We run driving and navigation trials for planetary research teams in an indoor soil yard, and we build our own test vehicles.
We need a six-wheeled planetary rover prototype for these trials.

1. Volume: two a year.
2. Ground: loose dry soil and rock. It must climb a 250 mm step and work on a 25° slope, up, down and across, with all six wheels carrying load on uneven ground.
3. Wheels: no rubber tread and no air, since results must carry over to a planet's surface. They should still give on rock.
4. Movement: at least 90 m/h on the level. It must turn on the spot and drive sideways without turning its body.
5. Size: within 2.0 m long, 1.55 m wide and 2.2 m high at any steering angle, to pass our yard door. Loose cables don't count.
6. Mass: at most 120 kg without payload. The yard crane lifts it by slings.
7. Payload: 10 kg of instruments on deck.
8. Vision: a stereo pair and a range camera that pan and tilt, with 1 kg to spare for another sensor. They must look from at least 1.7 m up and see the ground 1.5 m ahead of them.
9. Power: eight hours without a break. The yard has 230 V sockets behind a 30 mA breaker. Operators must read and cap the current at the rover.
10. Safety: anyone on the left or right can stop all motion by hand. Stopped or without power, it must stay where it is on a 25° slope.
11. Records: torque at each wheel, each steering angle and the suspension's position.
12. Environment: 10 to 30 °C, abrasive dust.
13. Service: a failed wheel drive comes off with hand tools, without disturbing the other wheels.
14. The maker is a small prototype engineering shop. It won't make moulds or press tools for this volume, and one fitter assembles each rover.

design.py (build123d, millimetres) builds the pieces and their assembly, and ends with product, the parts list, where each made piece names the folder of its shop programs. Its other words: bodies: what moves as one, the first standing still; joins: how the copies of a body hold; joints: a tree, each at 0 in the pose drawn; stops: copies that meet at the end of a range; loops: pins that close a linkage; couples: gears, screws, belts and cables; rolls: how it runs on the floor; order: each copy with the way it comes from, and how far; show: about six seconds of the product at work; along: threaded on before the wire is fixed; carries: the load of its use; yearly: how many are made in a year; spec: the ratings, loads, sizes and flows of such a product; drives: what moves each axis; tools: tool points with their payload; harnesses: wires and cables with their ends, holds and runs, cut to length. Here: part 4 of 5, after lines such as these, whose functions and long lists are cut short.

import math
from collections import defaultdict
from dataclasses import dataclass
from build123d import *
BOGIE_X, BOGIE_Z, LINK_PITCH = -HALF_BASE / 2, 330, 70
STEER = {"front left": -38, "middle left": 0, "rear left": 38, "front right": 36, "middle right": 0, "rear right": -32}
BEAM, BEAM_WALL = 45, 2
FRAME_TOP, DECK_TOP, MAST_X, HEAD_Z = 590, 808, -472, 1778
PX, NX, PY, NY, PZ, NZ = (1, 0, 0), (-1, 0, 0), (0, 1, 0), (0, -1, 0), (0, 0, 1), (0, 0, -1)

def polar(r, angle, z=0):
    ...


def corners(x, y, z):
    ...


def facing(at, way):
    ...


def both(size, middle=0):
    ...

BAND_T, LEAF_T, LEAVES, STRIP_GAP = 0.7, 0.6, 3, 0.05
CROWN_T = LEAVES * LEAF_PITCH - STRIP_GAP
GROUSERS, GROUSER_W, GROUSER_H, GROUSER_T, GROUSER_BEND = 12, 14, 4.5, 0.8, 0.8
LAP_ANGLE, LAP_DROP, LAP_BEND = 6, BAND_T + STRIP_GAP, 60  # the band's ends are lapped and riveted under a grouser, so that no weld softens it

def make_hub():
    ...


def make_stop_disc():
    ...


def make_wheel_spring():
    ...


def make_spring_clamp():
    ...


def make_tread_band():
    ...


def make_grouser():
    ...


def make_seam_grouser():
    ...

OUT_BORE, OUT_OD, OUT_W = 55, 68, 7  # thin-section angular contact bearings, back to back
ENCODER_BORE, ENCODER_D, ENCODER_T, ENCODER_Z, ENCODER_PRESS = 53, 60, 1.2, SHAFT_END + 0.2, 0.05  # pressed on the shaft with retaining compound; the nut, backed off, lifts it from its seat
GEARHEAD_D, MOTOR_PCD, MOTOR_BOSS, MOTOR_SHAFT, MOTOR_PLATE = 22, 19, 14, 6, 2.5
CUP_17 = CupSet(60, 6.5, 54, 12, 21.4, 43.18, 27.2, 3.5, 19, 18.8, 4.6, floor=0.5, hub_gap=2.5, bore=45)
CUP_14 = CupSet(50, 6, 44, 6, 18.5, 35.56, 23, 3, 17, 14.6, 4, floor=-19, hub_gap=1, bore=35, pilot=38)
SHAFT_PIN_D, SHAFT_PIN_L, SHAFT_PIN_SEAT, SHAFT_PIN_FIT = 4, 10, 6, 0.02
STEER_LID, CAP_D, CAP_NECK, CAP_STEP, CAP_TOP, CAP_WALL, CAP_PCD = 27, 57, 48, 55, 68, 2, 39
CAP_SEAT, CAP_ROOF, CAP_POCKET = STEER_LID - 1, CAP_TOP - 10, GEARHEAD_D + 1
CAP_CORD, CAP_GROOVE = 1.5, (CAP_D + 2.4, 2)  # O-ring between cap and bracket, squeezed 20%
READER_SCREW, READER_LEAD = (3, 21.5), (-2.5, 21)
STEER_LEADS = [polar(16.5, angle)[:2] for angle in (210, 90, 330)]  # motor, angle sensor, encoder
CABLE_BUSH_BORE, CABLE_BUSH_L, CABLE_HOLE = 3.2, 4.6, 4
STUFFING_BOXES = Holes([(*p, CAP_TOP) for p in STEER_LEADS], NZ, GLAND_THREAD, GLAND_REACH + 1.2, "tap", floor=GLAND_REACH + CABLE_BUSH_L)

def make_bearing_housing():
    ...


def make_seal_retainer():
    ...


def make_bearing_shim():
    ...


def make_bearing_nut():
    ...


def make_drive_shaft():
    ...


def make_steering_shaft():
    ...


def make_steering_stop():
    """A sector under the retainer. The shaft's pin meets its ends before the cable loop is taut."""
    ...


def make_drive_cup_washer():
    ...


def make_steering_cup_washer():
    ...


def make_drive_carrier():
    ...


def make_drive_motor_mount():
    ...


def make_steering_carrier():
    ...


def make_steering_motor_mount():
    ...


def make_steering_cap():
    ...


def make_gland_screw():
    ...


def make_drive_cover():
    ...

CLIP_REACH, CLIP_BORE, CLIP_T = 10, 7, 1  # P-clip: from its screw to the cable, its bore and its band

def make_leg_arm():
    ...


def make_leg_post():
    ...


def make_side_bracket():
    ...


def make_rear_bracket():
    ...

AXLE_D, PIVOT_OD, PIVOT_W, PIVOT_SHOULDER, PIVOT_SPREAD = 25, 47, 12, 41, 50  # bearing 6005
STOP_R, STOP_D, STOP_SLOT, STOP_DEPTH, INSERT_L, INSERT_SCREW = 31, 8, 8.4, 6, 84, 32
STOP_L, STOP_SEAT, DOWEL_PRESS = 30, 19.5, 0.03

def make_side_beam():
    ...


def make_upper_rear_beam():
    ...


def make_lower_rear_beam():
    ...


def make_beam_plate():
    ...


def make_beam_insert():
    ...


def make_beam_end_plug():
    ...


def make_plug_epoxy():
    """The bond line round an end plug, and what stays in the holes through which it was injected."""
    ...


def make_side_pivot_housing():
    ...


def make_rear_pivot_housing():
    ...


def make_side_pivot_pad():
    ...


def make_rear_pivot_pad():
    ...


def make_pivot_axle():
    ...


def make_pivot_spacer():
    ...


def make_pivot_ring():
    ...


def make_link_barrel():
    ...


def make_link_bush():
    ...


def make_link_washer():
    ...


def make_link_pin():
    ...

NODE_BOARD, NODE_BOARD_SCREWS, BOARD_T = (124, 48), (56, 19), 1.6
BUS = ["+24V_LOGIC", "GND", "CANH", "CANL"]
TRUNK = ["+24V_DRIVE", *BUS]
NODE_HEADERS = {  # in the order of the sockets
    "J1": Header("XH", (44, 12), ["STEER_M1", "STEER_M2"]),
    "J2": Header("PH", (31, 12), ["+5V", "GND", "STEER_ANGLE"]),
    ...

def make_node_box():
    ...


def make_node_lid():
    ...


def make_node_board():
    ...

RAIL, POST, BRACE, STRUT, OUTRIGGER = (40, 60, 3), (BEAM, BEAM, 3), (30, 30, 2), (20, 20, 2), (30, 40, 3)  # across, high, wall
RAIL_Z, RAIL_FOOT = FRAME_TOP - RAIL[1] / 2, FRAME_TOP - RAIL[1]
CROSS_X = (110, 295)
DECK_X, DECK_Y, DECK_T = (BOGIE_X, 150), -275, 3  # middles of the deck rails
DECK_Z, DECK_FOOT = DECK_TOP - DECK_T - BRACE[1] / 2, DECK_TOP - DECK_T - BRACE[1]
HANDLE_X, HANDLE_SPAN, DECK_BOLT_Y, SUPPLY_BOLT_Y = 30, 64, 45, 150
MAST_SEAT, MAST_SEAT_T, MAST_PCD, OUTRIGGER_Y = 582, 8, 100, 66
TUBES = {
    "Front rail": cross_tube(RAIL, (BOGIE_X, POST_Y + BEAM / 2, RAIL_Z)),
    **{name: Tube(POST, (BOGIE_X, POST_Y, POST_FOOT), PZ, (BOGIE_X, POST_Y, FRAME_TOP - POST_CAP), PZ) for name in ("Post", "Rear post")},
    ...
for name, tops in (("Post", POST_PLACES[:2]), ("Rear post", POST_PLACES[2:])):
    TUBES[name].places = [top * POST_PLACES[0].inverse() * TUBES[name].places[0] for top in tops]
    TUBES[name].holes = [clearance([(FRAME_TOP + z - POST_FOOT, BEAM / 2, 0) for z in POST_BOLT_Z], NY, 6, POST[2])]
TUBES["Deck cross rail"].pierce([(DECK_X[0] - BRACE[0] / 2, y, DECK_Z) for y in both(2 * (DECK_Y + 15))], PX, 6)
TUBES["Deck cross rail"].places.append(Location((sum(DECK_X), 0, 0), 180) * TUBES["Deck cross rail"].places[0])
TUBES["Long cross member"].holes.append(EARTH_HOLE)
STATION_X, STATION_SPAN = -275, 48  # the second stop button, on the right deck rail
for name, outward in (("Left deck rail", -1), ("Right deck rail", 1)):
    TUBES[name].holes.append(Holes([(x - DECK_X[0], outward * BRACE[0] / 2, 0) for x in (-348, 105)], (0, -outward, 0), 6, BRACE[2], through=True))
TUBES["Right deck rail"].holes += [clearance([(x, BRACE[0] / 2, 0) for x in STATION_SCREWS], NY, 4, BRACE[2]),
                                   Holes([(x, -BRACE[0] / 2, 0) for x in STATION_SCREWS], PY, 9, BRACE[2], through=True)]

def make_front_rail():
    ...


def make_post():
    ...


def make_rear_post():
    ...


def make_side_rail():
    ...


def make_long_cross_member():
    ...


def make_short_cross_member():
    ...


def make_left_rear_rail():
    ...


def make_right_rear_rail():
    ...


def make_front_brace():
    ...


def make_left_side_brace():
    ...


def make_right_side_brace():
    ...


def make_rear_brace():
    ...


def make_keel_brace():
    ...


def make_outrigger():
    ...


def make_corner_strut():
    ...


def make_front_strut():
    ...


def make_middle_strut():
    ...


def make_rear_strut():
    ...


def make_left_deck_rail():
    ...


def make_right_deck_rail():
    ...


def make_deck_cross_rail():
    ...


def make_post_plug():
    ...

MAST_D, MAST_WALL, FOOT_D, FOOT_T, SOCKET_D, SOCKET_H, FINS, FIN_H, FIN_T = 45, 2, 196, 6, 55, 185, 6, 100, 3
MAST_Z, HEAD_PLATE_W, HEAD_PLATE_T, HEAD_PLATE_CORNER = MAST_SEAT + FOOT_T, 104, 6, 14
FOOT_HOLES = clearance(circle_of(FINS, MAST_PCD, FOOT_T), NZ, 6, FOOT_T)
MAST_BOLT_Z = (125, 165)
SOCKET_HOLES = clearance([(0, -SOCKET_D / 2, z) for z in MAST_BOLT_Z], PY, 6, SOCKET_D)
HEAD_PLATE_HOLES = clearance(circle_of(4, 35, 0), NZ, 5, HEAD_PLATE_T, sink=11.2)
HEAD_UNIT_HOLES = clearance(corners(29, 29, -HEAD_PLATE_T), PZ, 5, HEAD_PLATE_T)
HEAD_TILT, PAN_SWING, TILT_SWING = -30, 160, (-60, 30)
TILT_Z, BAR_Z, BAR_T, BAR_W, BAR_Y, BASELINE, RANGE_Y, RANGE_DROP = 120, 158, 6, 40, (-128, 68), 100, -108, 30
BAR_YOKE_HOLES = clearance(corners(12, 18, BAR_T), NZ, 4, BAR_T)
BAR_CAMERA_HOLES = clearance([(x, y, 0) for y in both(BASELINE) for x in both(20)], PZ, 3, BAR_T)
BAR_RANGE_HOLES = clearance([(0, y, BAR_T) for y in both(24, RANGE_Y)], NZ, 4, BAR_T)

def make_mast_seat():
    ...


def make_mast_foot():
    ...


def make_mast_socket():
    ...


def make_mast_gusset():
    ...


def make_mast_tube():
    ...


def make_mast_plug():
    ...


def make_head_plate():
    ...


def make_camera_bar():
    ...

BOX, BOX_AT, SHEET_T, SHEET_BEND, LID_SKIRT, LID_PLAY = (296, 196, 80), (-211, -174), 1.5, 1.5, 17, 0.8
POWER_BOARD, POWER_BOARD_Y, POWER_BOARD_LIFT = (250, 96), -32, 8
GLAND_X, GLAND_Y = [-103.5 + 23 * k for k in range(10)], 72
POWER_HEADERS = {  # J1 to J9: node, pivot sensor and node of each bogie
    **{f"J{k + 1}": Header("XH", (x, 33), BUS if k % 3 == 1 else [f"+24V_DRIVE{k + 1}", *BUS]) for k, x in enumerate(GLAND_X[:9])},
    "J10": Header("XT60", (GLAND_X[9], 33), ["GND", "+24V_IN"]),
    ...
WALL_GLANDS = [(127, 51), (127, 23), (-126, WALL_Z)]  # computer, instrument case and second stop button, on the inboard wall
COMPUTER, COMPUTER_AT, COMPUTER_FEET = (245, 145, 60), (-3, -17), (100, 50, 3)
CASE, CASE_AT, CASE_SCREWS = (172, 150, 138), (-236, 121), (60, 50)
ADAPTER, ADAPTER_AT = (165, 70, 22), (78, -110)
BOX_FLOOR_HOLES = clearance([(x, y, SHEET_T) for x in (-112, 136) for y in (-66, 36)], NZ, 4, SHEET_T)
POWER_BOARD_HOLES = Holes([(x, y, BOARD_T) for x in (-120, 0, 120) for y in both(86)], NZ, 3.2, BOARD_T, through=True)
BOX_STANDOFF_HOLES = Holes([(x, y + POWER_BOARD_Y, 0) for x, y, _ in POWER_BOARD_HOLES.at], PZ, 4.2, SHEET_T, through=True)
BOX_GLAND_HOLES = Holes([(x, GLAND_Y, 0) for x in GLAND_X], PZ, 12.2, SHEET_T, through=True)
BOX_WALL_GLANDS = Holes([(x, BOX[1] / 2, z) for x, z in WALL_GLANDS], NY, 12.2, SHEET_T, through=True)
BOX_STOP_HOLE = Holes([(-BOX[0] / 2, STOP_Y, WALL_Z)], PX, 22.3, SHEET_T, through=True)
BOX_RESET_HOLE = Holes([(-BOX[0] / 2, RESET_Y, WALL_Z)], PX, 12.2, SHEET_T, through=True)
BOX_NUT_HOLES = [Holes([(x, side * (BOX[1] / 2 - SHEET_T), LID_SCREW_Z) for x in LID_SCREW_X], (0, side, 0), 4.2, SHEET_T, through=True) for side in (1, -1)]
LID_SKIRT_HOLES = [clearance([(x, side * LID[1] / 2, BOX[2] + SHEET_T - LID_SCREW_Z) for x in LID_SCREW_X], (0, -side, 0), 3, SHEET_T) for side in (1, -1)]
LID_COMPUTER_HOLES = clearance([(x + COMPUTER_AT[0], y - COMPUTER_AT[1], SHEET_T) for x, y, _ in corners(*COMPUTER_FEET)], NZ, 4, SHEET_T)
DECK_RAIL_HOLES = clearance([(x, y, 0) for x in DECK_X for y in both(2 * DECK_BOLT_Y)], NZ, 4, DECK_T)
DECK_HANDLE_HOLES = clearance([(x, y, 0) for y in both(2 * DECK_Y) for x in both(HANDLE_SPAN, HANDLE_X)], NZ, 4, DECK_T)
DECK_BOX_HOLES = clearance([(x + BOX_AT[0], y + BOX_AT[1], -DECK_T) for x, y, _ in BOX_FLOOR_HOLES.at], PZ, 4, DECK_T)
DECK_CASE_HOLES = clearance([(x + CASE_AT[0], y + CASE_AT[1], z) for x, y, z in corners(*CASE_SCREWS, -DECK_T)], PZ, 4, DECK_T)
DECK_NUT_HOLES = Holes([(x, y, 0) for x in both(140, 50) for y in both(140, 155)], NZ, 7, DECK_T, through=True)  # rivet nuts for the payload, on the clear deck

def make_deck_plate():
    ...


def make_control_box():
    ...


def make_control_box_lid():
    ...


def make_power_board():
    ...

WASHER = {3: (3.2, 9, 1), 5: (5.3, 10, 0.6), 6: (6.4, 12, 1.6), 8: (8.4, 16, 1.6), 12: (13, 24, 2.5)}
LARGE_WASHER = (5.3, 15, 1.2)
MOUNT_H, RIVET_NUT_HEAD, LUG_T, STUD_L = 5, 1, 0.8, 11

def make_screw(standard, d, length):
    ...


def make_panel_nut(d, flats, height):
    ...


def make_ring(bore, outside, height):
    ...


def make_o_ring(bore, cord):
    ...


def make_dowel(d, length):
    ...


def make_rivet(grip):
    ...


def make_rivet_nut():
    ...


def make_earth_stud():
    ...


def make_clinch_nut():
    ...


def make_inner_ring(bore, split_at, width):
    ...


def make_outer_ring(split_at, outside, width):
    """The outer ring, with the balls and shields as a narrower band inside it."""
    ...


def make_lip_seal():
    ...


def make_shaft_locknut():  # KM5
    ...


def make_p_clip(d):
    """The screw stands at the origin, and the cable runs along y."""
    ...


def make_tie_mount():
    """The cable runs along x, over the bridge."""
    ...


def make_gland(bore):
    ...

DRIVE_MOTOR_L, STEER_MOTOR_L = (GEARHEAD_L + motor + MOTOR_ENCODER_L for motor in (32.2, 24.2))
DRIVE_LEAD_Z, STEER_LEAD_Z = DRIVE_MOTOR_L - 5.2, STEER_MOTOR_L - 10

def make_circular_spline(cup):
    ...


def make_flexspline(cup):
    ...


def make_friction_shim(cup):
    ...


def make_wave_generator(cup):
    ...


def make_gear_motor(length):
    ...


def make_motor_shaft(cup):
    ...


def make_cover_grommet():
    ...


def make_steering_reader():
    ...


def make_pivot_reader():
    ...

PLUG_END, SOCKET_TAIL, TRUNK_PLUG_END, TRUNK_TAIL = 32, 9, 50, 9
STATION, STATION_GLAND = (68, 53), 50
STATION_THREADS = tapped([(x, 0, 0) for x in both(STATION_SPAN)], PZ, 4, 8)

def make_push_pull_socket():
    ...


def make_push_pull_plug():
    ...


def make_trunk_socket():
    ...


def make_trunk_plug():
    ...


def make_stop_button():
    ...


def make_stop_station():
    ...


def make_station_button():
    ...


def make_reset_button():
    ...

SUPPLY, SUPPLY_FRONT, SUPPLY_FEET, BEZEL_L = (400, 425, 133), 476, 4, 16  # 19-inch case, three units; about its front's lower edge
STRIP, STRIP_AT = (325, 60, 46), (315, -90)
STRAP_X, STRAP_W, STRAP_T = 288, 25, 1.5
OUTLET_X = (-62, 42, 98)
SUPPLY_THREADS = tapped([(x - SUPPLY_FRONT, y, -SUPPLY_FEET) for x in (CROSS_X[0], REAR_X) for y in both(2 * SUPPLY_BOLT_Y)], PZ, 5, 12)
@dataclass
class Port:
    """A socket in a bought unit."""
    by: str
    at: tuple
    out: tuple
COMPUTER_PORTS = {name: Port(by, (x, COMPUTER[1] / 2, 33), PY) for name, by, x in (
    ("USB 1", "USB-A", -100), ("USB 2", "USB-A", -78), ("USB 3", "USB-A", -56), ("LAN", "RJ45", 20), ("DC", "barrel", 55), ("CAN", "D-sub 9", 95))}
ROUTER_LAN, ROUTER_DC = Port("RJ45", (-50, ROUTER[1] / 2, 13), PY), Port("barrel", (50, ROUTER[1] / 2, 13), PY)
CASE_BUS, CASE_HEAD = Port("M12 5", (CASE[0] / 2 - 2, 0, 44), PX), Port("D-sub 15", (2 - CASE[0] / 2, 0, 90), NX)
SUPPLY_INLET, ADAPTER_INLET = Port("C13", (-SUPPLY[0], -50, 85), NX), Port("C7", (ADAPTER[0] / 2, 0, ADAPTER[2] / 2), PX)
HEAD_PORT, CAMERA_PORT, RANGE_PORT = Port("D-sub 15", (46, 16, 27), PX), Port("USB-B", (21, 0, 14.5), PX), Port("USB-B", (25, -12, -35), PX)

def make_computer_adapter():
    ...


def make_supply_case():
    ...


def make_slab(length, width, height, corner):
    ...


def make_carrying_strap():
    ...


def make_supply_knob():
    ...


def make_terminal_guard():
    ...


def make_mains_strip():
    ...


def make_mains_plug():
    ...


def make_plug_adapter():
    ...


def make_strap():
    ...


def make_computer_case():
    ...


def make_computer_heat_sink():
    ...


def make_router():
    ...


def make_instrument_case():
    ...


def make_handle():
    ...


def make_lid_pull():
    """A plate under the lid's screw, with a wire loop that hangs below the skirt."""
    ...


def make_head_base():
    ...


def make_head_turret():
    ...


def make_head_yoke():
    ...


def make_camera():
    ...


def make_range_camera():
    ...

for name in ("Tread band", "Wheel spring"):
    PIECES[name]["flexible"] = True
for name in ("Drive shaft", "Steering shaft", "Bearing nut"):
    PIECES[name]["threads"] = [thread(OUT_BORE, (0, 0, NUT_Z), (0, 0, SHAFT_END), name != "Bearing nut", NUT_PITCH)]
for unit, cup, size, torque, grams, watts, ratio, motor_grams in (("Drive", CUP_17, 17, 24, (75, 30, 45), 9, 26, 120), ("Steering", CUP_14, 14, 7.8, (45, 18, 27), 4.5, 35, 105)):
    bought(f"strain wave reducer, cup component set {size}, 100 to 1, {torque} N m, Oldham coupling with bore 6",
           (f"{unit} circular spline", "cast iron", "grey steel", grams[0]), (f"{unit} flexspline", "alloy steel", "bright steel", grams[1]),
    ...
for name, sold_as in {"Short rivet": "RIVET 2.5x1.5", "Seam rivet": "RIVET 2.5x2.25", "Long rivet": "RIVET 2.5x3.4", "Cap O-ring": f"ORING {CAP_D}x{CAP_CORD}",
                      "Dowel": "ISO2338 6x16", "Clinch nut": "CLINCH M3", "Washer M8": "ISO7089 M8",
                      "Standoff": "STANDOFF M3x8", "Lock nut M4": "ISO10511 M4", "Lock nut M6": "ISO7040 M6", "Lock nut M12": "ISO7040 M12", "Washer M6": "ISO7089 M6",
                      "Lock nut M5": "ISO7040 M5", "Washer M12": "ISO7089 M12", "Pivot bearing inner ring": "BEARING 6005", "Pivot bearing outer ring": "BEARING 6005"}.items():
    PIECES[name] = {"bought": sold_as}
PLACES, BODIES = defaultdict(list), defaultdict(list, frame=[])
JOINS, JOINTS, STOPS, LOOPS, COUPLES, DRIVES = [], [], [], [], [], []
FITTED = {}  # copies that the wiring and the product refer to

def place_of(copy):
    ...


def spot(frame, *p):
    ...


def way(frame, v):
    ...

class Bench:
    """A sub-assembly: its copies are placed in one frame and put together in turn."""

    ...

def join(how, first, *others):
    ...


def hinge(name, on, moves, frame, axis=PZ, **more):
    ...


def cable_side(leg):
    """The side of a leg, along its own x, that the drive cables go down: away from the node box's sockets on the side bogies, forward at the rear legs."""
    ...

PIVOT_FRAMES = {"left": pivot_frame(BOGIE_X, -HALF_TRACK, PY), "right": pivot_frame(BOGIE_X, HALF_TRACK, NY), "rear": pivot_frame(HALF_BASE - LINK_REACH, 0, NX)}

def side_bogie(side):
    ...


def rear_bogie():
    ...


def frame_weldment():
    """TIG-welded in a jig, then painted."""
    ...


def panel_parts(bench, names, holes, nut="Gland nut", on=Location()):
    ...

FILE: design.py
def deck():
    top = Pos(0, 0, DECK_TOP)
    FITTED["deck"] = plate = ROVER.put("Deck plate", top)
    ROVER.each("Lock nut M4", [top * head for head in DECK_RAIL_HOLES.heads()])
    ROVER.each("Handle", [Pos(HANDLE_X, y, DECK_TOP) for y in both(2 * DECK_Y)])
    for holes in (DECK_HANDLE_HOLES, DECK_RAIL_HOLES):
        ROVER.screws(4, 12, [facing((x, y, -DECK_T - BRACE[2]), NZ) for x, y, _ in holes.at], on=top, sunk=BRACE[1])
    ROVER.sideways((0, 0, -60), (-750, 0, 0))
    mouths = [top * head for head in DECK_NUT_HOLES.heads()]
    join("crimp", plate, *ROVER.each("Rivet nut", mouths))
    ROVER.each("Large washer", [mouth * Pos(0, 0, RIVET_NUT_HEAD) for mouth in mouths])
    ROVER.screws(5, 12, [mouth * Pos(0, 0, RIVET_NUT_HEAD + LARGE_WASHER[2]) for mouth in mouths])

    box = Bench("control box", Pos(*BOX_AT, DECK_TOP), "frame")
    shell = box.put("Control box")
    join("press", shell, *box.each("Standoff", [Pos(p) for p in BOX_STANDOFF_HOLES.at], side=NZ))
    for holes in BOX_NUT_HOLES:
        join("press", shell, *box.each("Clinch nut", holes.heads()))
    FITTED["glands"] = panel_parts(box, [f"{size} gland" for size in ("Wide", "Narrow", "Wide") * 3 + ("Wide",)], BOX_GLAND_HOLES)
    FITTED["wall glands"] = panel_parts(box, ["Narrow gland"] * len(WALL_GLANDS), BOX_WALL_GLANDS)
    FITTED["reset"], = panel_parts(box, ["Reset button"], BOX_RESET_HOLE)
    ROVER.take(box)
    ROVER.screws(4, 12, BOX_FLOOR_HOLES.heads(), "ISO7380", on=box.frame)
    ROVER.each("Lock nut M4", [top * head for head in DECK_BOX_HOLES.heads()])
    board = box.frame * Pos(0, POWER_BOARD_Y, POWER_BOARD_LIFT)
    FITTED["power board"] = ROVER.put("Power board", board, travel=90)
    ROVER.screws(3, 6, POWER_BOARD_HOLES.heads(), on=board)
    FITTED["stop"], = panel_parts(ROVER, ["Stop button"], BOX_STOP_HOLE, "Stop button nut", box.frame)

    station = Location((STATION_X, BRACE[0] / 2 - DECK_Y, DECK_Z), (-90, 0, 0))
    FITTED["station"], _ = ROVER.step([ROVER.copy("Stop station", station), ROVER.copy("Station button", station * Pos(0, 0, STATION[1]))], PY)
    ROVER.screws(4, 8, STATION_THREADS.heads(BRACE[2]), "ISO7380", on=station, sunk=BRACE[0])

    case = Pos(*CASE_AT, DECK_TOP)
    ROVER.step([ROVER.copy("Instrument case", case), *[ROVER.copy("Instrument case corner", case * Pos(p)) for p in corners(CASE[0] / 2 - 7, CASE[1] / 2 - 7, 0)]])
    ROVER.screws(4, 8, DECK_CASE_HOLES.heads(), "ISO7380", on=top)
    join("glue", plate, ROVER.put("Computer adapter", Pos(*ADAPTER_AT, DECK_TOP)))  # on adhesive pads


def lid_and_computer():
    lid = Bench("lid", Pos(*BOX_AT, DECK_TOP + BOX[2] + SHEET_T), "frame")
    over, at = Rot(180, 0, 0), Pos(*COMPUTER_AT, 0)
    lid.put("Control box lid", over)
    computer, _ = lid.step([lid.copy("Computer case", at), lid.copy("Computer heat sink", at * Pos(0, 12 - COMPUTER[1] / 2, COMPUTER_FEET[2] + 4))])
    lid.screws(4, 8, LID_COMPUTER_HOLES.heads(), "ISO7380", on=over)
    join("glue", computer, lid.put("Router", at * Pos(14, 12, COMPUTER_FEET[2] + COMPUTER[2])))  # on adhesive pads
    ROVER.take(lid)
    near, far = LID_SKIRT_HOLES
    ROVER.each("Lid pull", [lid.frame * over * Pos(x, y + 1.5, z) for x, y, z in near.at], side=NY)
    ROVER.screws(3, 8, near.heads(2), "ISO7380", on=lid.frame * over)
    ROVER.screws(3, 6, far.heads(), "ISO7380", on=lid.frame * over)


SUPPLY_AT = Pos(SUPPLY_FRONT, 0, FRAME_TOP + SUPPLY_FEET)
STRIP_FRAME = Pos(*STRIP_AT, FRAME_TOP + SUPPLY_FEET + SUPPLY[2])


def supply():
    def panel(y, z, x=0):
        return SUPPLY_AT * Location(Plane(origin=(x, y, z), x_dir=PY, z_dir=PX))

    straps = [SUPPLY_AT * Location((-(SUPPLY[0] + BEZEL_L) / 2, side * (SUPPLY[1] / 2 - 3), SUPPLY[2] / 2), (-90 * side, 0, 0)) for side in (1, -1)]
    case, *_ = ROVER.step([ROVER.copy("Supply case", SUPPLY_AT), ROVER.copy("Supply display", panel(-45, 96, -1)), ROVER.copy("Supply knob", panel(182, 90)),
                           ROVER.copy("Supply rocker", panel(-140, 26)), ROVER.copy("Supply terminal guard", SUPPLY_AT * Pos(-SUPPLY[0], -160, 6)),
                           *[ROVER.copy("Supply carrying strap", at) for at in straps]], path=[[0, 0, 15], [520, 0, 0]])
    ROVER.screws(5, 12, SUPPLY_THREADS.heads(RAIL[2]), on=SUPPLY_AT, sunk=RAIL[1])
    lug = place_of(FITTED["earth"]) * Pos(0, 0, RIVET_NUT_HEAD + LUG_T)
    ROVER.each("Earth lock washer", [lug])
    ROVER.each("Lock nut M5", [lug * Pos(0, 0, WASHER[5][2])])
    strip = ROVER.put("Mains strip", STRIP_FRAME, PX, 700)
    strap, = ROVER.step([ROVER.copy("Strap", Pos(STRAP_X, 0, FRAME_TOP + SUPPLY_FEET))], in_place="tied")
    join("glue", case, strip)  # on adhesive pads, so that the tether cannot draw it from under the strap
    join("tie", strap, case, strip)  # closed by hook and loop
    # The plugs are held by the outlets' spring contacts
    join("press", strip, *[ROVER.put(name, STRIP_FRAME * Pos(x, 0, STRIP[2])) for name, x in zip(("Mains plug", "Router adapter", "Mains plug"), OUTLET_X)])


HEAD = Pos(MAST_X, 0, HEAD_Z)


def mast():
    foot = Bench("mast foot", Pos(MAST_X, 0, MAST_SEAT), "frame")
    plate, socket = foot.put("Mast foot"), foot.put("Mast socket", Pos(0, 0, FOOT_T))
    gussets = foot.each("Mast gusset", [Rot(0, 0, (k + 0.5) * 360 / FINS) * Location((SOCKET_D / 2, 0, FOOT_T), (90, 0, 0)) for k in range(FINS)], 200, side=PZ)
    join("weld", plate, socket, *gussets)
    join("weld", socket, *gussets)
    ROVER.take(foot, NX, 220)
    ROVER.screws(6, 14, FOOT_HOLES.heads(), on=foot.frame)
    pole = ROVER.put("Mast tube", Pos(MAST_X, 0, MAST_Z), travel=240)
    ROVER.screws(6, 65, SOCKET_HOLES.heads(), on=Pos(MAST_X, 0, MAST_Z))
    ROVER.each("Lock nut M6", [facing((MAST_X, SOCKET_D / 2, MAST_Z + z), PY) for z in MAST_BOLT_Z])

    head = Bench("head", HEAD, "frame")
    join("glue", pole, head.put("Mast plug", Pos(0, 0, -HEAD_PLATE_T)))
    head.put("Head plate")
    head.screws(5, 16, HEAD_PLATE_HOLES.heads(), "ISO10642")
    nod = Location((0, 0, TILT_Z), (0, HEAD_TILT, 0)) * Pos(0, 0, -TILT_Z)
    base, _, turret, yoke = head.step([head.copy("Head base"), head.copy("Pan motor", Pos(-15, -17, 12)), head.copy("Head turret", body="turret"), head.copy("Head yoke", nod, "camera head")])
    head.screws(5, 12, HEAD_UNIT_HOLES.heads())
    bar = Bench("camera bar", HEAD * nod * Pos(0, 0, BAR_Z), "camera head")
    bar.put("Camera bar")
    bar.each("Camera", [Pos(0, y, BAR_T) for y in both(BASELINE)])
    bar.screws(3, 10, BAR_CAMERA_HOLES.heads())
    bar.each("Camera spacer", [facing((x, y, 0), NZ) for x, y, _ in BAR_RANGE_HOLES.at])
    bar.put("Range camera", Pos(0, RANGE_Y, -RANGE_DROP), NZ)
    bar.screws(4, 40, BAR_RANGE_HOLES.heads())
    head.take(bar, travel=100)
    head.screws(4, 12, BAR_YOKE_HOLES.heads(), "ISO7380", bar.body, nod * Pos(0, 0, BAR_Z))
    ROVER.take(head)
    hinge("pan", "frame", "turret", HEAD * Pos(0, 0, 80), range=[-PAN_SWING, PAN_SWING])
    hinge("tilt", "turret", "camera head", HEAD * Pos(0, 0, TILT_Z), PY, range=[end - HEAD_TILT for end in TILT_SWING])
    DRIVES.extend({"joint": joint, "by": by, "rated": 3, "peak": 4, "speed": 30} for joint, by in (("pan", [base, turret]), ("tilt", [turret, yoke])))


ROVER = Bench("rover", Location(), "frame")
frame_weldment()
side_bogie("left")
side_bogie("right")
rear_bogie()
deck()
supply()
mast()
lid_and_computer()

# ---------------------------------------------------------------- wiring
# Mains, 230 V 3 A: tether to the strip; from there the laboratory supply, the computer's adapter (19 V 3.4 A) and the router's (12 V 1 A).
# The tether is plugged into a trailing socket, which lets go at 50 N if it snags; the yard's 30 mA RCD lies ahead of both
# Earth: through the tether and the supply's cord to its case, and from its earth terminal by the earth bond to the frame.
# +24V_IN, 24 V, 4 A at rated torque and 8.5 A with every motor stalled: laboratory supply (limit set to 9 A), supply lead, blade fuse F10 (10 A) on the power board.
# +24V_DRIVE, 7.9 A at most: force-guided relays K1 and K2 in series, then soft start Q1; a 2.5 A fuse and a trunk cable to each of the six nodes.
# +24V_HEAD, 0.6 A: from the drive rail by fuse F12 (1 A) and J11 to the pan and tilt drivers in the instrument case, and by the mast harness to their motors.
# Either stop button (J13, J15) drops both relays, and so all fourteen drives. Reset (J14) works only if both have opened. A node that loses the drive rail clears its commands.
# +24V_LOGIC, 0.6 A: fuse F11 (2 A); the nodes' 5 V converters, the three pivot sensors and the instrument case, all on one CAN star (125 kbit/s) with the computer.
# At each node the TVS array D4, beside the trunk's header J7, clamps CANH and CANL to ground ahead of the transceiver.
# +24V_MOTOR, 1.25 A at each node: from the drive rail through blocking diode D2 to the two H-bridges. D3 clamps what the motors give back at 29 to 32 V
# (0.6 W on the way down 25 degrees); all on the 24 V rails bears 36 V or more.
# H-bridge U4 (limit 0.37 A, for 20 N m) drives the steering motor through J1; its angle sensor comes in on J2, its encoder and thermistor on J3 (the three steering leads).
# H-bridge U5 (limit 0.85 A, for 40 N m) drives the wheel motor through relay K1 and J4; its encoder comes in on J5 and its thermistor on J6 (the wheel harness).
# Brake: the node's K1 shorts the wheel motor when its coil is dead, and on 25 degrees the rover then creeps at 0.85 mm/s; the gearing doesn't lock itself. The coil hangs
# on the drive rail ahead of D2, where no motor can feed it. After a stop the safety relays' break contacts empty that rail through R9, and the brakes are on within 80 ms.
# The node's controller also drops K1, by Q1: at rest, on a fault, and when its watchdog resets it.
# Overheating: a shunt in each motor's lead gives the controller its current (U6, U7: 2 V/A), from which it allows the peak for 5 s and then the rated current.
# It stops the move and brakes if a motor draws current for 2 s without encoder counts, if a thermistor reads over 70 C, or if its lead is open.
# The cameras hang on the computer's USB (the mast harness).
HARNESSES = []
PLUG_REACH = {"PH": 8.4, "XH": 9.8, "XT60": 30, "USB-A": 24, "USB-B": 24, "RJ45": 22, "D-sub": 34, "M12": 40, "barrel": 24, "C13": 44, "C7": 30, "ferrule": 5}
COLOURS = {"+24V_DRIVE": "brown", "+24V_LOGIC": "red", "+5V": "red", "GND": "black", "CANH": "white", "CANL": "blue"}
LEG_CABLE_D, TRUNK_D, SENSOR_CABLE_D, BUNDLE_R = 3.5, 6.5, 4.5, 6.5
SIDE_LOOP, REAR_LOOP, HEAD_LOOP, TETHER_L, JACKET_STUB = 305, 330, 740, 1400, 14
LINK_LOOP = 150  # from a rear node box to its bracket's clip, with slack for the bogie's swing
CONTROL_BOX = Pos(*BOX_AT, DECK_TOP)


def colour(net, pin):
    return COLOURS.get(net.split(">")[-1], ("orange", "violet", "yellow", "green")[pin % 4])


class Harness:
    """Ends, holds and runs; a free length that isn't given is that of a fair curve through the run's points."""

    def __init__(self, name, **words):
        self.entry, self.tips = {"name": name, **words, "ends": {}, "holds": {}, "runs": [], "wires": [], "cables": []}, {}
        HARNESSES.append(self.entry)

    def end(self, key, on, by, at, out, frame=Location(), **words):
        at, out = spot(frame, *at), way(frame, out)
        self.entry["ends"][key] = {**({"on": on} if on else {}), "by": by, "at": at, "out": out, **words}
        self.tips[key] = Vector(at) + Vector(out) * (0 if "drawn" in words else PLUG_REACH.get(by.split()[0], 0)), Vector(out)
        return key

    def strip(self, key, body, at, along, frame):
        """Where a cable's jacket ends and its cores go on."""
        at, along = spot(frame, *at), way(frame, along)
        self.entry["ends"][key], self.tips[key] = {"by": "strip", "body": body, "at": at, "along": along}, (Vector(at), Vector(along))
        return key

    def header(self, board, ref, header):
        self.entry["ends"][ref] = {"board": board, "ref": ref, "keyed": f"label {ref}"}
        self.tips[ref] = Vector(spot(place_of(board), *header.at, BOARD_T + PLUG_REACH[header.family])), Vector(way(place_of(board), PZ))
        return ref

    def plug(self, leg, k):
        socket, pins = FITTED[leg, "sockets"][k], len(NODE_HEADERS[f"J{k + 1}"].nets)
        by, reach = ("M12", TRUNK_PLUG_END) if socket.startswith("Trunk") else ("push-pull", PLUG_END)
        return self.end(f"{leg} X{k + 1}", socket, f"{by} {pins}", (0, 0, reach), PZ, place_of(socket), drawn=FITTED[leg, "plugs"][k], after=FITTED[leg, "plugs"][k], keyed=f"keyway code {k + 1}")

    def hold(self, key, at, along, frame=Location(), **words):
        at, along = spot(frame, *at), way(frame, Vector(along).normalized())
        self.entry["holds"][key], self.tips[key] = {**words, "at": at, "along": along}, (Vector(at), Vector(along))
        return key

    def gland(self, copy, inward=True):
        return self.hold(copy, (0, 0, 14), NZ if inward else PZ, place_of(copy), by=copy)

    def clip(self, copy, side):
        return self.hold(copy, (CLIP_REACH, 0, CLIP_BORE / 2 + CLIP_T), (0, side, 0), place_of(copy), by=copy, after=copy)

    def mount(self, on, at, along, face, frame=Location(), radius=BUNDLE_R):
        copy = ROVER.put("Tie mount", frame * Location(Plane(origin=at, x_dir=along, z_dir=face)), way(frame, face), 15, next(b for b in BODIES if on in BODIES[b]))
        join("glue", on, copy)
        return self.hold(copy, (0, 0, MOUNT_H + radius), PX, place_of(copy), tie=copy, after=copy)

    def run(self, start, *rest, frame=Location(), **words):
        via, points, length = [start], [], 0
        for item in rest:
            if isinstance(item, int):
                length = item
            elif isinstance(item, str):
                (a, leaves), (b, arrives) = self.tips[start], self.tips[item]
                curve = Edge.make_spline([a, *map(Vector, points), b], [leaves, -arrives if "out" in self.entry["ends"].get(item, ()) else arrives], scale=False)
                via += [length or math.ceil(curve.length), *points, item]
                start, points, length = item, [], 0
            else:
                points.append(spot(frame, *item))
        self.entry["runs"].append({"via": via, **words})

    def cable(self, kind, d, start, end, nets=(), amps=0.1, pins=range(1, 9)):
        cores = [[net, str(k + 1), str(pins[k]), colour(net, k), 0.05 if net.startswith("CAN") else amps] for k, net in enumerate(nets)]
        self.entry["cables"].append({"kind": kind, "d": d, "from": start, "to": end, **({"cores": cores} if nets else {"amps": amps})})

    def wires(self, size, start, end, nets, amps=0.1):
        self.entry["wires"] += [[net, f"{start}.{k + 1}", f"{end}.{k + 1}", f"{size} {colour(net, k)}", amps] for k, net in enumerate(nets)]


NODE_AMPS = (0.37, 0.02, 0.02, 0.85, 0.02, 0.01, 1.25)


def leg_cable(harness, k, start, end, first=1):
    nets = NODE_HEADERS[f"J{k + 1}"].nets
    harness.cable(f"{len(nets)}x{0.25 if NODE_AMPS[k] > 0.1 else 0.14} white PTFE robot cable", LEG_CABLE_D, start, end, nets, NODE_AMPS[k], range(first, 9))


def node_harness(leg):
    harness = Harness(f"{leg} node", after=FITTED[leg, "sockets"][-1])
    box = place_of(FITTED[leg, "box"])
    for (ref, header), socket, amps in zip(NODE_HEADERS.items(), FITTED[leg, "sockets"], NODE_AMPS):
        tail = harness.end(socket, socket, "solder", (0, 0, -SOCKET_TAIL), NZ, place_of(socket), pitch=1.3)
        plug = harness.header(FITTED[leg, "board"], ref, header)
        x, y, _ = spot(box.inverse(), *(harness.tips[tail][0] * 0.3 + harness.tips[plug][0] * 0.7))
        harness.run(tail, (x, y, 7), plug, frame=box)
        harness.wires("AWG24 PTFE" if amps > 0.1 else "AWG28 PTFE", tail, plug, header.nets, amps)


def steering_leads(leg):
    """Each lead is threaded through the cap, its bush and its gland screw before its plug is soldered on. Under the roof the motor's cores hang in a slack loop."""
    cap = place_of(FITTED[leg, "cap"])
    for k, (name, (x, y)) in enumerate(zip(("motor", "sensor", "encoder"), STEER_LEADS)):
        harness, bush = Harness(f"{leg} steering {name}", after=f"@{leg} steering motor"), FITTED[leg, "bushes"][k]
        plug, gland = harness.plug(leg, k), harness.hold(bush, (0, 0, CABLE_BUSH_L / 2), NZ, place_of(bush), by=bush, after=FITTED[leg, "glands"][k])
        harness.entry["ends"][plug]["fitted_in_place"] = True
        a, b = harness.tips[plug][0], Vector(spot(cap, x, y, CAP_TOP))
        arch = [(*tuple(a + (b - a) * part)[:2], b.Z + rise) for part, rise in ((0.04, 95), (0.5, 140), (1, 80), (1, 15))]
        if name == "sensor":
            end = harness.end("lead", FITTED[leg, "reader"], "lead", (*READER_LEAD, CAP_SEAT - 0.2), PZ, cap, pitch=0.6)
            harness.run(plug, *arch, gland, end)
        else:
            side, end = math.copysign(1, x), harness.strip("jacket", FITTED[leg, "carrier"], (0, 0, CABLE_BUSH_L / 2 - JACKET_STUB), NZ, place_of(bush))
            harness.run(plug, *arch, gland, JACKET_STUB, end)
            lead = harness.end("lead", FITTED[f"{leg} steering", "motor"], "lead", (side * GEARHEAD_D / 2, 0, CUP_14.motor + STEER_LEAD_Z), (side, 0, 0), cap, pitch=0.6)
            harness.run(end, (side * 17, -4, 40), (side * 21, 2, 45), (side * 18, 1, 53), lead, frame=cap)
            harness.wires("AWG24 PTFE" if name == "motor" else "AWG26 PTFE", end, lead, NODE_HEADERS[f"J{k + 1}"].nets, NODE_AMPS[k])
        leg_cable(harness, k, plug, end)


def wheel_harness(leg):
    """A free loop round the steering axis, then down the leg into the drive's cover."""
    harness, side, rear = Harness(f"{leg} wheel", after=f"@{leg} drive unit"), cable_side(leg), leg.startswith("rear")
    arm, motor = place_of(FITTED[leg, "arm"]), FITTED[f"{leg} drive", "motor"]

    def about(out, inboard, z, follows=0):
        return spot(arm * Rot(0, 0, (follows - 1) * STEER[leg]), -side * out, inboard, z)

    if rear:
        knot = harness.clip(FITTED[leg, "bracket clip"], side)
        loop = [REAR_LOOP, about(50, -62, 55), about(125, -50, 22, 0.4), about(80, -33, -2, 1)]
    else:
        knot = harness.hold("knot", (-112 * side, 62, 56), (-side, -0.3, -0.1), arm * Rot(0, 0, -STEER[leg]))
        loop = [SIDE_LOOP, about(165, 10, 25, 0.3), about(95, -33, -2, 0.8)]
    end, first = harness.end("motor", motor, "lead", (GEARHEAD_D / 2, 0, DRIVE_LEAD_Z), PX, place_of(motor), pitch=0.6), 1
    for k in (3, 4, 5):
        harness.run(plug := harness.plug(leg, k), LINK_LOOP if rear else 0, knot)
        leg_cable(harness, k, plug, end, first)
        first += len(NODE_HEADERS[f"J{k + 1}"].nets)
    harness.run(knot, *loop, harness.clip(FITTED[leg, "arm clip"], -side), about(-35, -14, -5, 1), about(-38, 25, -7, 1), about(-34, 60, -25, 1),
                harness.clip(FITTED[leg, "post clip"], side), spot(place_of(motor), 52, 0, DRIVE_LEAD_Z), end, cover="white ties")


def bogie_harness(side, first):
    """Two trunk cables and the pivot sensor's lead: over the pivot, up a brace, and through the control box's floor."""
    name = f"{side} bogie"
    harness, frame, beam, reader = Harness(name, after="Supply case-1"), place_of(FITTED[name, "beam"]), FITTED[name, "beam"], FITTED[name, "reader"]
    legs, flip = [leg for leg in STEER if FITTED[leg, "bogie"] == name], -1 if side == "right" else 1
    if side == "rear":
        keel = place_of("Keel brace-1")
        up = [harness.hold("brace", (120, BRACE[0] / 2 + BUNDLE_R, 0) if way(keel, PY)[2] < 0 else (120, -BRACE[0] / 2 - BUNDLE_R, 0), PX, keel, tie="Keel brace-1"),
              (250, -5, 508), harness.mount("Long cross member-1", (CROSS_X[0], -30, RAIL_FOOT), NX, NZ), (-80, -80, 560)]
        arches = [[(520, y * 70, 440), (450, y * 66, 388), (385, y * 28, 388)] for y in (-1, 1)]
        lead = harness.end("sensor", reader, "lead", (9, 0, 8), PX, place_of(reader), pitch=0.8), (490, -56, 425), (440, -54, 378), (385, -22, 380)
    else:
        brace, rise = f"Front brace-{1 + (flip < 0)}", TUBES["Front brace"].plane
        up = [harness.hold(f"brace {s}", (BOGIE_X + BRACE[0] / 2 + BUNDLE_R, flip * (rise.origin + rise.x_dir * s).Y, (rise.origin + rise.x_dir * s).Z),
                           (0, flip * rise.x_dir.Y, rise.x_dir.Z), tie=brace) for s in (130, 230)]
        up += [harness.mount("Front rail-1", (BOGIE_X + RAIL[0] / 2, 60, RAIL_Z), NY, PX)] if flip < 0 else []
        arches = [[(x, flip * y, z) for x, y, z in arch] for arch in ([(-355, -520, 402), (-290, -455, 375), (-305, -375, 362)], [(-318, -512, 385), (-300, -445, 368), (-318, -372, 358)])]
        lead = harness.end("sensor", reader, "lead", (-9 * flip, 0, 8), (-flip, 0, 0), place_of(reader), pitch=0.8), (-298, -455 * flip, 355), (-310, -375 * flip, 350)
    fork = harness.hold("fork", (GLAND_X[first + 1], GLAND_Y, -110), PZ, CONTROL_BOX)
    harness.run(*up, fork, cover="ties")
    harness.run(*lead, up[0])
    ends, proud = [harness.plug(leg, 6) for leg in legs], (BEAM + TRUNK_D) / 2 + 0.2
    for plug, arch in zip(ends, arches):
        end = math.copysign(1, spot(frame.inverse(), *harness.tips[plug][0])[0])
        tie = harness.hold(f"beam {end:+.0f}", (end * 170, 12, proud) if side == "rear" else (end * 70, proud, 15), (-end, 0, 0), frame, tie=beam)
        harness.run(plug, tie, *arch, up[0])
    for k, end in enumerate((ends[0], lead[0], ends[1]), first):
        ref, gland = f"J{k + 1}", harness.gland(FITTED["glands"][k])
        header = POWER_HEADERS[ref]
        harness.run(fork, gland, *over_to_board(k, 58), harness.header(FITTED["power board"], ref, header))
        harness.entry["ends"][ref]["fitted_in_place"] = True
        if end == lead[0]:
            harness.cable("4x0.14 grey twisted-pair robot cable", SENSOR_CABLE_D, ref, end, BUS, 0.03)
        else:
            harness.cable("5x0.34 grey twisted-pair robot cable", TRUNK_D, ref, end, [f"{header.nets[0]}>{TRUNK[0]}", *BUS], NODE_AMPS[6])


def over_to_board(k, height):
    return [spot(CONTROL_BOX, GLAND_X[k], y, z) for y, z in ((GLAND_Y, 12), (GLAND_Y - 9, height - 13), (GLAND_Y - 35, height), (GLAND_Y - 61, height - 11))]


def control_box_harnesses():
    board = FITTED["power board"]
    harness = Harness("supply lead", after="Supply case-1")  # it and the earth bond end at the guard over the supply's terminals
    terminals = harness.end("terminals", "Supply terminal guard-1", "ferrule", (-48, 0, 48), NX, place_of("Supply terminal guard-1"), pitch=8)
    tie = harness.hold("strut", (95, 0, STRUT[1] / 2 + 3.7), PX, place_of("Corner strut-1"), tie="Corner strut-1")
    harness.run(terminals, (-70, -230, 610), (-200, -350, 600), (-275, -385, 615), tie, (-240, -240, 700), (-135, -130, 700), harness.gland(FITTED["glands"][9]),
                *over_to_board(9, 72), harness.header(board, "J10", POWER_HEADERS["J10"]))
    harness.entry["ends"]["J10"]["fitted_in_place"] = True
    harness.cable("2x1.5 black cable", 7, terminals, "J10", POWER_HEADERS["J10"].nets, 8.5)

    harness = Harness("earth bond", after="Supply case-1")
    harness.run(harness.end("terminal", "Supply terminal guard-1", "ferrule", (-48, 30, 20), NX, place_of("Supply terminal guard-1")), (8, -122, 598), (50, -108, 566),
                harness.end("frame", FITTED["earth"], "ring M5", spot(place_of(FITTED["earth"]), 0, 0, RIVET_NUT_HEAD), NY, row=NX))
    harness.entry["wires"].append(["PE", "terminal.1", "frame.1", "1.5 mm2 green-yellow"])

    for button, ref, depth, by, via in ((FITTED["stop"], "J13", 40, "ferrule", [(-86, -22, 43), (-79, -52, 38)]), (FITTED["reset"], "J14", 20, "solder", [(-106, -64, 39)])):
        harness = Harness(button.lower()[:-2], after="Supply case-1")
        harness.run(harness.end("contact", button, by, (0, 0, -depth), NZ, place_of(button), pitch=6), *via, harness.header(board, ref, POWER_HEADERS[ref]), frame=CONTROL_BOX, cover="twisted")
        harness.wires("AWG24", "contact", ref, POWER_HEADERS[ref].nets, 0.06)

    for name, ref, gland, inside, outside, end, amps, pins in (
            ("computer CAN", "J12", FITTED["wall glands"][0], [(122, 35, 55), (84, -40, 58)], [(-86, -12, 875), (-106, -18, 920)], port("Computer case-1", COMPUTER_PORTS["CAN"]), 0.05, (3, 7, 2)),
            ("instrument", "J11", FITTED["wall glands"][1], [(132, 20, 30), (116, -42, 54)], [(-80, 0, 832), (-42, 58, 841), (-56, 114, 851)], port("Instrument case-1", CASE_BUS), 0.9, (1, 2, 3, 4, 5))):
        harness = Harness(name, after="Supply case-1")
        harness.run(harness.header(board, ref, POWER_HEADERS[ref]), *[spot(CONTROL_BOX, *p) for p in inside[::-1]], harness.gland(gland, False), *outside, harness.end("unit", *end, after="@lid"))
        harness.entry["ends"][ref]["fitted_in_place"] = True
        harness.cable(f"{len(POWER_HEADERS[ref].nets)}x0.25 black twisted-pair cable", SENSOR_CABLE_D, ref, "unit", POWER_HEADERS[ref].nets, amps, pins)

    harness, station, header = Harness("stop station", after="Supply case-1"), FITTED["station"], POWER_HEADERS["J15"]
    ties = [harness.mount(FITTED["deck"], (DECK_X[0] + 6, y, DECK_TOP), PY, PZ, radius=SENSOR_CABLE_D / 2) for y in (80, 220)]
    contact = harness.end("contact", station, "lead", (-STATION_GLAND, 0, STATION[1] / 2), NX, place_of(station), pitch=1.5)
    harness.run(harness.header(board, "J15", header), spot(CONTROL_BOX, -121, 18, 44), harness.gland(FITTED["wall glands"][2], False), *ties, (-356, 275, 818), (-368, 310, 803), contact)
    harness.entry["ends"]["J15"]["fitted_in_place"] = True
    harness.cable("2x0.34 black cable", SENSOR_CABLE_D, "J15", contact, header.nets, 0.06)


def port(copy, socket):
    return copy, socket.by, socket.at, socket.out, place_of(copy)


def cord(name, kind, d, amps, start, *via):
    harness = Harness(name)
    harness.run(harness.end("a", *start), *via[:-1], harness.end("b", *via[-1]))
    harness.cable(kind, d, "a", "b", amps=amps)

def cords():
    def moulded(copy, at, out):
        return port(copy, Port("mould", at, out))

    cord("tether", "white mains cable", 8, 3, moulded("Mains strip-1", (STRIP[0] / 2 + 45, 0, 16), PX),
         TETHER_L, (626, -100, 675), (714, -100, 540), (827, -100, 410), (964, -80, 250), (1200, 100, 30), (None, "open", (1560, 170, 4), NX))
    cord("supply cord", "black mains cable", 8, 2, moulded("Mains plug-1", (0, 0, 40), PZ),
         (246, -125, 850), (215, -180, 790), (140, -202, 742), (20, -195, 725), (-28, -125, 700), (-15, -60, 682), port("Supply case-1", SUPPLY_INLET))
    cord("adapter cord", "white mains cable", 5, 0.5, moulded("Mains plug-2", (0, 0, 40), PZ),
         (412, -68, 838), (395, -35, 795), (300, -35, 785), (235, -72, 808), port("Computer adapter-1", ADAPTER_INLET))
    cord("computer supply", "black DC cable", 3.5, 1.9, moulded("Computer adapter-1", (-ADAPTER[0] / 2, 0, ADAPTER[2] / 2), NX),
         (-35, -70, 820), (-60, 0, 845), (-140, -20, 905), port("Computer case-1", COMPUTER_PORTS["DC"]))
    cord("router supply", "white DC cable", 3, 0.5, moulded("Router adapter-1", (-25, 22, 22), PY),
         (260, 10, 825), (60, 20, 830), (-90, 10, 930), (-145, -60, 975), port("Router-1", ROUTER_DC))
    cord("patch lead", "grey Cat6 cable", 5, 0.1, port("Computer case-1", COMPUTER_PORTS["LAN"]), (-222, -48, 945), port("Router-1", ROUTER_LAN))


def mast_harness():
    harness, bar = Harness("mast"), place_of("Camera bar-1")
    x, y, _ = polar(MAST_D / 2 + 13, 50)
    ties = [harness.hold(f"tie {z}", (MAST_X + x, y, z), PZ, tie="Mast tube-1") for z in (1000, 1125, 1310, 1540, 1660)]
    harness.run(*ties, cover="conduit 20")
    on_bar = harness.mount("Range camera-1", (25, 12, -12), PZ, PX, place_of("Range camera-1"), 4.5)
    harness.run(ties[-1], HEAD_LOOP, (80, 105, -55), (185, 30, -50), (130, -90, -35), (55, -96, 70), on_bar, frame=HEAD, cover="sleeve")
    cameras = (("Camera-1", CAMERA_PORT, [(48, -92, 35), (85, -65, 38)]), ("Camera-2", CAMERA_PORT, [(45, -75, 45), (95, 10, 38)]),
               ("Range camera-1", RANGE_PORT, [(62, -100, 5), (92, -114, -35)]))
    for k, (camera, socket, arch) in enumerate(cameras):
        usb = harness.end(f"USB {k + 1}", *port("Computer case-1", COMPUTER_PORTS[f"USB {k + 1}"]))
        harness.run(usb, (-345 + 12 * k, -10 + 8 * k, 915), (-425, 25, 930), ties[0])
        harness.run(on_bar, *arch, harness.end(camera, *port(camera, socket)), frame=bar)
        harness.cable("black torsion-rated USB robot cable", 4, usb, camera, amps=0.8)
    controller = harness.end("controller", *port("Instrument case-1", CASE_HEAD))
    harness.run(controller, (-370, 120, 895), (-435, 45, 930), ties[0])
    harness.run(ties[-1], (70, 65, -55), (140, 35, -15), harness.end("head", *port("Head base-1", HEAD_PORT)), frame=HEAD)
    harness.cable("grey pan-tilt motor cable", 6, controller, "head", amps=0.8)


for leg in STEER:
    node_harness(leg)
    steering_leads(leg)
    wheel_harness(leg)
for k, side in enumerate(PIVOT_FRAMES):
    bogie_harness(side, 3 * k)
control_box_harnesses()
cords()
mast_harness()


def copies(name, piece):
    return [place * piece for place in PLACES[name]]


if __name__ == "__main__":
    assembly = Compound(children=[
        *copies("Front rail", make_front_rail()),  # Front rail
        *copies("Post", make_post()),  # Post
        *copies("Rear post", make_rear_post()),  # Rear post
        *copies("Side rail", make_side_rail()),  # Side rail
        *copies("Long cross member", make_long_cross_member()),  # Long cross member
        *copies("Short cross member", make_short_cross_member()),  # Short cross member
        *copies("Left rear rail", make_left_rear_rail()),  # Left rear rail
        *copies("Right rear rail", make_right_rear_rail()),  # Right rear rail
        *copies("Front brace", make_front_brace()),  # Front brace
        *copies("Left side brace", make_left_side_brace()),  # Left side brace
        *copies("Right side brace", make_right_side_brace()),  # Right side brace
        *copies("Rear brace", make_rear_brace()),  # Rear brace
        *copies("Keel brace", make_keel_brace()),  # Keel brace
        *copies("Outrigger", make_outrigger()),  # Outrigger
        *copies("Corner strut", make_corner_strut()),  # Corner strut
        *copies("Front strut", make_front_strut()),  # Front strut
        *copies("Middle strut", make_middle_strut()),  # Middle strut
        *copies("Rear strut", make_rear_strut()),  # Rear strut
        *copies("Left deck rail", make_left_deck_rail()),  # Left deck rail
        *copies("Right deck rail", make_right_deck_rail()),  # Right deck rail
        *copies("Deck cross rail", make_deck_cross_rail()),  # Deck cross rail
        *copies("Mast seat", make_mast_seat()),  # Mast seat
        *copies("Side pivot pad", make_side_pivot_pad()),  # Side pivot pad
        *copies("Rear pivot pad", make_rear_pivot_pad()),  # Rear pivot pad
        *copies("Post plug", make_post_plug()),  # Post plug
        *copies("Side pivot housing", make_side_pivot_housing()),  # Side pivot housing
        *copies("Pivot axle", make_pivot_axle()),  # Pivot axle
        *copies("Pivot spacer", make_pivot_spacer()),  # Pivot spacer
        *copies("Pivot ring", make_pivot_ring()),  # Pivot ring
        *copies("Side beam", make_side_beam()),  # Side beam
        *copies("Beam insert", make_beam_insert()),  # Beam insert
        *copies("Beam plate", make_beam_plate()),  # Beam plate
        *copies("Side bracket", make_side_bracket()),  # Side bracket
        *copies("Node box", make_node_box()),  # Node box
        *copies("Node board", make_node_board()),  # Node board
        *copies("Node lid", make_node_lid()),  # Node lid
        *copies("Steering shaft", make_steering_shaft()),  # Steering shaft
        *copies("Steering cup washer", make_steering_cup_washer()),  # Steering cup washer
        *copies("Seal retainer", make_seal_retainer()),  # Seal retainer
        *copies("Bearing housing", make_bearing_housing()),  # Bearing housing
        *copies("Bearing shim", make_bearing_shim()),  # Bearing shim
        *copies("Bearing nut", make_bearing_nut()),  # Bearing nut
        *copies("Steering carrier", make_steering_carrier()),  # Steering carrier
        *copies("Steering motor mount", make_steering_motor_mount()),  # Steering motor mount
        *copies("Steering cap", make_steering_cap()),  # Steering cap
        *copies("Gland screw", make_gland_screw()),  # Gland screw
        *copies("Steering stop", make_steering_stop()),  # Steering stop
        *copies("Leg post", make_leg_post()),  # Leg post
        *copies("Drive shaft", make_drive_shaft()),  # Drive shaft
        *copies("Drive cup washer", make_drive_cup_washer()),  # Drive cup washer
        *copies("Drive carrier", make_drive_carrier()),  # Drive carrier
        *copies("Drive motor mount", make_drive_motor_mount()),  # Drive motor mount
        *copies("Drive cover", make_drive_cover()),  # Drive cover
        *copies("Leg arm", make_leg_arm()),  # Leg arm
        *copies("Hub", make_hub()),  # Hub
        *copies("Wheel spring", make_wheel_spring()),  # Wheel spring
        *copies("Spring clamp", make_spring_clamp()),  # Spring clamp
        *copies("Stop disc", make_stop_disc()),  # Stop disc
        *copies("Tread band", make_tread_band()),  # Tread band
        *copies("Grouser", make_grouser()),  # Grouser
        *copies("Seam grouser", make_seam_grouser()),  # Seam grouser
        *copies("Rear pivot housing", make_rear_pivot_housing()),  # Rear pivot housing
        *copies("Lower rear beam", make_lower_rear_beam()),  # Lower rear beam
        *copies("Upper rear beam", make_upper_rear_beam()),  # Upper rear beam
        *copies("Beam end plug", make_beam_end_plug()),  # Beam end plug
        *copies("Rear bracket", make_rear_bracket()),  # Rear bracket
        *copies("Link barrel", make_link_barrel()),  # Link barrel
        *copies("Link bush", make_link_bush()),  # Link bush
        *copies("Link pin", make_link_pin()),  # Link pin
        *copies("Link washer", make_link_washer()),  # Link washer
        *copies("Deck plate", make_deck_plate()),  # Deck plate
        *copies("Control box", make_control_box()),  # Control box
        *copies("Power board", make_power_board()),  # Power board
        *copies("Mast foot", make_mast_foot()),  # Mast foot
        *copies("Mast socket", make_mast_socket()),  # Mast socket
        *copies("Mast gusset", make_mast_gusset()),  # Mast gusset
        *copies("Mast tube", make_mast_tube()),  # Mast tube
        *copies("Mast plug", make_mast_plug()),  # Mast plug
        *copies("Head plate", make_head_plate()),  # Head plate
        *copies("Camera bar", make_camera_bar()),  # Camera bar
        *copies("Control box lid", make_control_box_lid()),  # Control box lid
        *copies("Earth stud", make_earth_stud()),  # Earth stud
        *copies("Pivot bearing inner ring", make_inner_ring(AXLE_D, 32, PIVOT_W)),  # Pivot bearing inner ring
        *copies("Pivot bearing outer ring", make_outer_ring(32, PIVOT_OD, PIVOT_W)),  # Pivot bearing outer ring
        *copies("Pivot encoder ring", make_ring(31.1, 38, 8)),  # Pivot encoder ring
        *copies("Shaft locknut", make_shaft_locknut()),  # Shaft locknut
        *copies("Pivot encoder reader", make_pivot_reader()),  # Pivot encoder reader
        *copies("Stop pin", make_dowel(STOP_D, STOP_L)),  # Stop pin
        *copies("Push-pull socket", make_push_pull_socket()),  # Push-pull socket
        *copies("Trunk socket", make_trunk_socket()),  # Trunk socket
        *copies("Long spacer", make_ring(5.3, 14, 24)),  # Long spacer
        *copies("Steering friction shim", make_friction_shim(CUP_14)),  # Steering friction shim
        *copies("Steering flexspline", make_flexspline(CUP_14)),  # Steering flexspline
        *copies("Lip seal", make_lip_seal()),  # Lip seal
        *copies("Output bearing inner ring", make_inner_ring(OUT_BORE, 60, OUT_W)),  # Output bearing inner ring
        *copies("Output bearing outer ring", make_outer_ring(60, OUT_OD, OUT_W)),  # Output bearing outer ring
        *copies("Steering encoder ring", make_ring(ENCODER_BORE, ENCODER_D, ENCODER_T)),  # Steering encoder ring
        *copies("Shaft pin", make_dowel(SHAFT_PIN_D, SHAFT_PIN_L)),  # Shaft pin
        *copies("Steering motor", make_gear_motor(STEER_MOTOR_L)),  # Steering motor
        *copies("Steering motor shaft", make_motor_shaft(CUP_14)),  # Steering motor shaft
        *copies("Steering wave generator", make_wave_generator(CUP_14)),  # Steering wave generator
        *copies("End washer", make_ring(*WASHER[3])),  # End washer
        *copies("Steering circular spline", make_circular_spline(CUP_14)),  # Steering circular spline
        *copies("Steering encoder reader", make_steering_reader()),  # Steering encoder reader
        *copies("Cable bush", make_ring(CABLE_BUSH_BORE, STUFFING_BOXES.core, CABLE_BUSH_L)),  # Cable bush
        *copies("Cap O-ring", make_o_ring(CAP_D, CAP_CORD)),  # Cap O-ring
        *copies("Drive friction shim", make_friction_shim(CUP_17)),  # Drive friction shim
        *copies("Drive flexspline", make_flexspline(CUP_17)),  # Drive flexspline
        *copies("Drive motor", make_gear_motor(DRIVE_MOTOR_L)),  # Drive motor
        *copies("Drive motor shaft", make_motor_shaft(CUP_17)),  # Drive motor shaft
        *copies("Drive wave generator", make_wave_generator(CUP_17)),  # Drive wave generator
        *copies("Drive circular spline", make_circular_spline(CUP_17)),  # Drive circular spline
        *copies("Cover grommet", make_cover_grommet()),  # Cover grommet
        *copies("Cable clip", make_p_clip(CLIP_BORE)),  # Cable clip
        *copies("Short rivet", make_rivet(GROUSER_T + BAND_T)),  # Short rivet
        *copies("Seam rivet", make_rivet(GROUSER_T + LAP_DROP + BAND_T)),  # Seam rivet
        *copies("Long rivet", make_rivet(GROUSER_T + BAND_T + CROWN_T)),  # Long rivet
        *copies("Push-pull plug", make_push_pull_plug()),  # Push-pull plug
        *copies("Trunk plug", make_trunk_plug()),  # Trunk plug
        *copies("Rivet nut", make_rivet_nut()),  # Rivet nut
        *copies("Large washer", make_ring(*LARGE_WASHER)),  # Large washer
        *copies("Plug epoxy", make_plug_epoxy()),  # Plug epoxy
        *copies("Short spacer", make_ring(5.3, 14, 3)),  # Short spacer
        *copies("Handle", make_handle()),  # Handle
        *copies("Standoff", make_ring(3, 4.2, POWER_BOARD_LIFT)),  # Standoff
        *copies("Clinch nut", make_clinch_nut()),  # Clinch nut
        *copies("Wide gland", make_gland(7)),  # Wide gland
        *copies("Narrow gland", make_gland(4.5)),  # Narrow gland
        *copies("Gland nut", make_panel_nut(12, 15, 2.8)),  # Gland nut
        *copies("Stop button", make_stop_button()),  # Stop button
        *copies("Stop button nut", make_panel_nut(22, 27, 5)),  # Stop button nut
        *copies("Reset button", make_reset_button()),  # Reset button
        *copies("Stop station", make_stop_station()),  # Stop station
        *copies("Station button", make_station_button()),  # Station button
        *copies("Instrument case", make_instrument_case()),  # Instrument case
        *copies("Instrument case corner", make_slab(14, 14, CASE[2], 2)),  # Instrument case corner
        *copies("Computer adapter", make_computer_adapter()),  # Computer adapter
        *copies("Supply case", make_supply_case()),  # Supply case
        *copies("Supply display", make_slab(160, 26, 1.5, 1)),  # Supply display
        *copies("Supply knob", make_supply_knob()),  # Supply knob
        *copies("Supply rocker", make_slab(22, 22, 4, 1)),  # Supply rocker
        *copies("Supply terminal guard", make_terminal_guard()),  # Supply terminal guard
        *copies("Supply carrying strap", make_carrying_strap()),  # Supply carrying strap
        *copies("Earth lock washer", make_ring(*WASHER[5])),  # Earth lock washer
        *copies("Mains strip", make_mains_strip()),  # Mains strip
        *copies("Strap", make_strap()),  # Strap
        *copies("Mains plug", make_mains_plug()),  # Mains plug
        *copies("Router adapter", make_plug_adapter()),  # Router adapter
        *copies("Head base", make_head_base()),  # Head base
        *copies("Pan motor", make_slab(42, 42, 44, 5)),  # Pan motor
        *copies("Head turret", make_head_turret()),  # Head turret
        *copies("Head yoke", make_head_yoke()),  # Head yoke
        *copies("Camera", make_camera()),  # Camera
        *copies("Camera spacer", make_ring(4.3, 12, RANGE_DROP)),  # Camera spacer
        *copies("Range camera", make_range_camera()),  # Range camera
        *copies("Computer case", make_computer_case()),  # Computer case
        *copies("Computer heat sink", make_computer_heat_sink()),  # Computer heat sink
        *copies("Router", make_router()),  # Router
        *copies("Lid pull", make_lid_pull()),  # Lid pull
        *copies("Tie mount", make_tie_mount()),  # Tie mount
        *copies("Button screw M3x10", make_screw("ISO7380", 3, 10)),  # Button screw M3x10
        *copies("Button screw M3x6", make_screw("ISO7380", 3, 6)),  # Button screw M3x6
        *copies("Button screw M3x8", make_screw("ISO7380", 3, 8)),  # Button screw M3x8
        *copies("Button screw M4x12", make_screw("ISO7380", 4, 12)),  # Button screw M4x12
        *copies("Button screw M4x8", make_screw("ISO7380", 4, 8)),  # Button screw M4x8
        *copies("Button screw M6x12", make_screw("ISO7380", 6, 12)),  # Button screw M6x12
        *copies("Cap screw M2x10", make_screw("ISO4762", 2, 10)),  # Cap screw M2x10
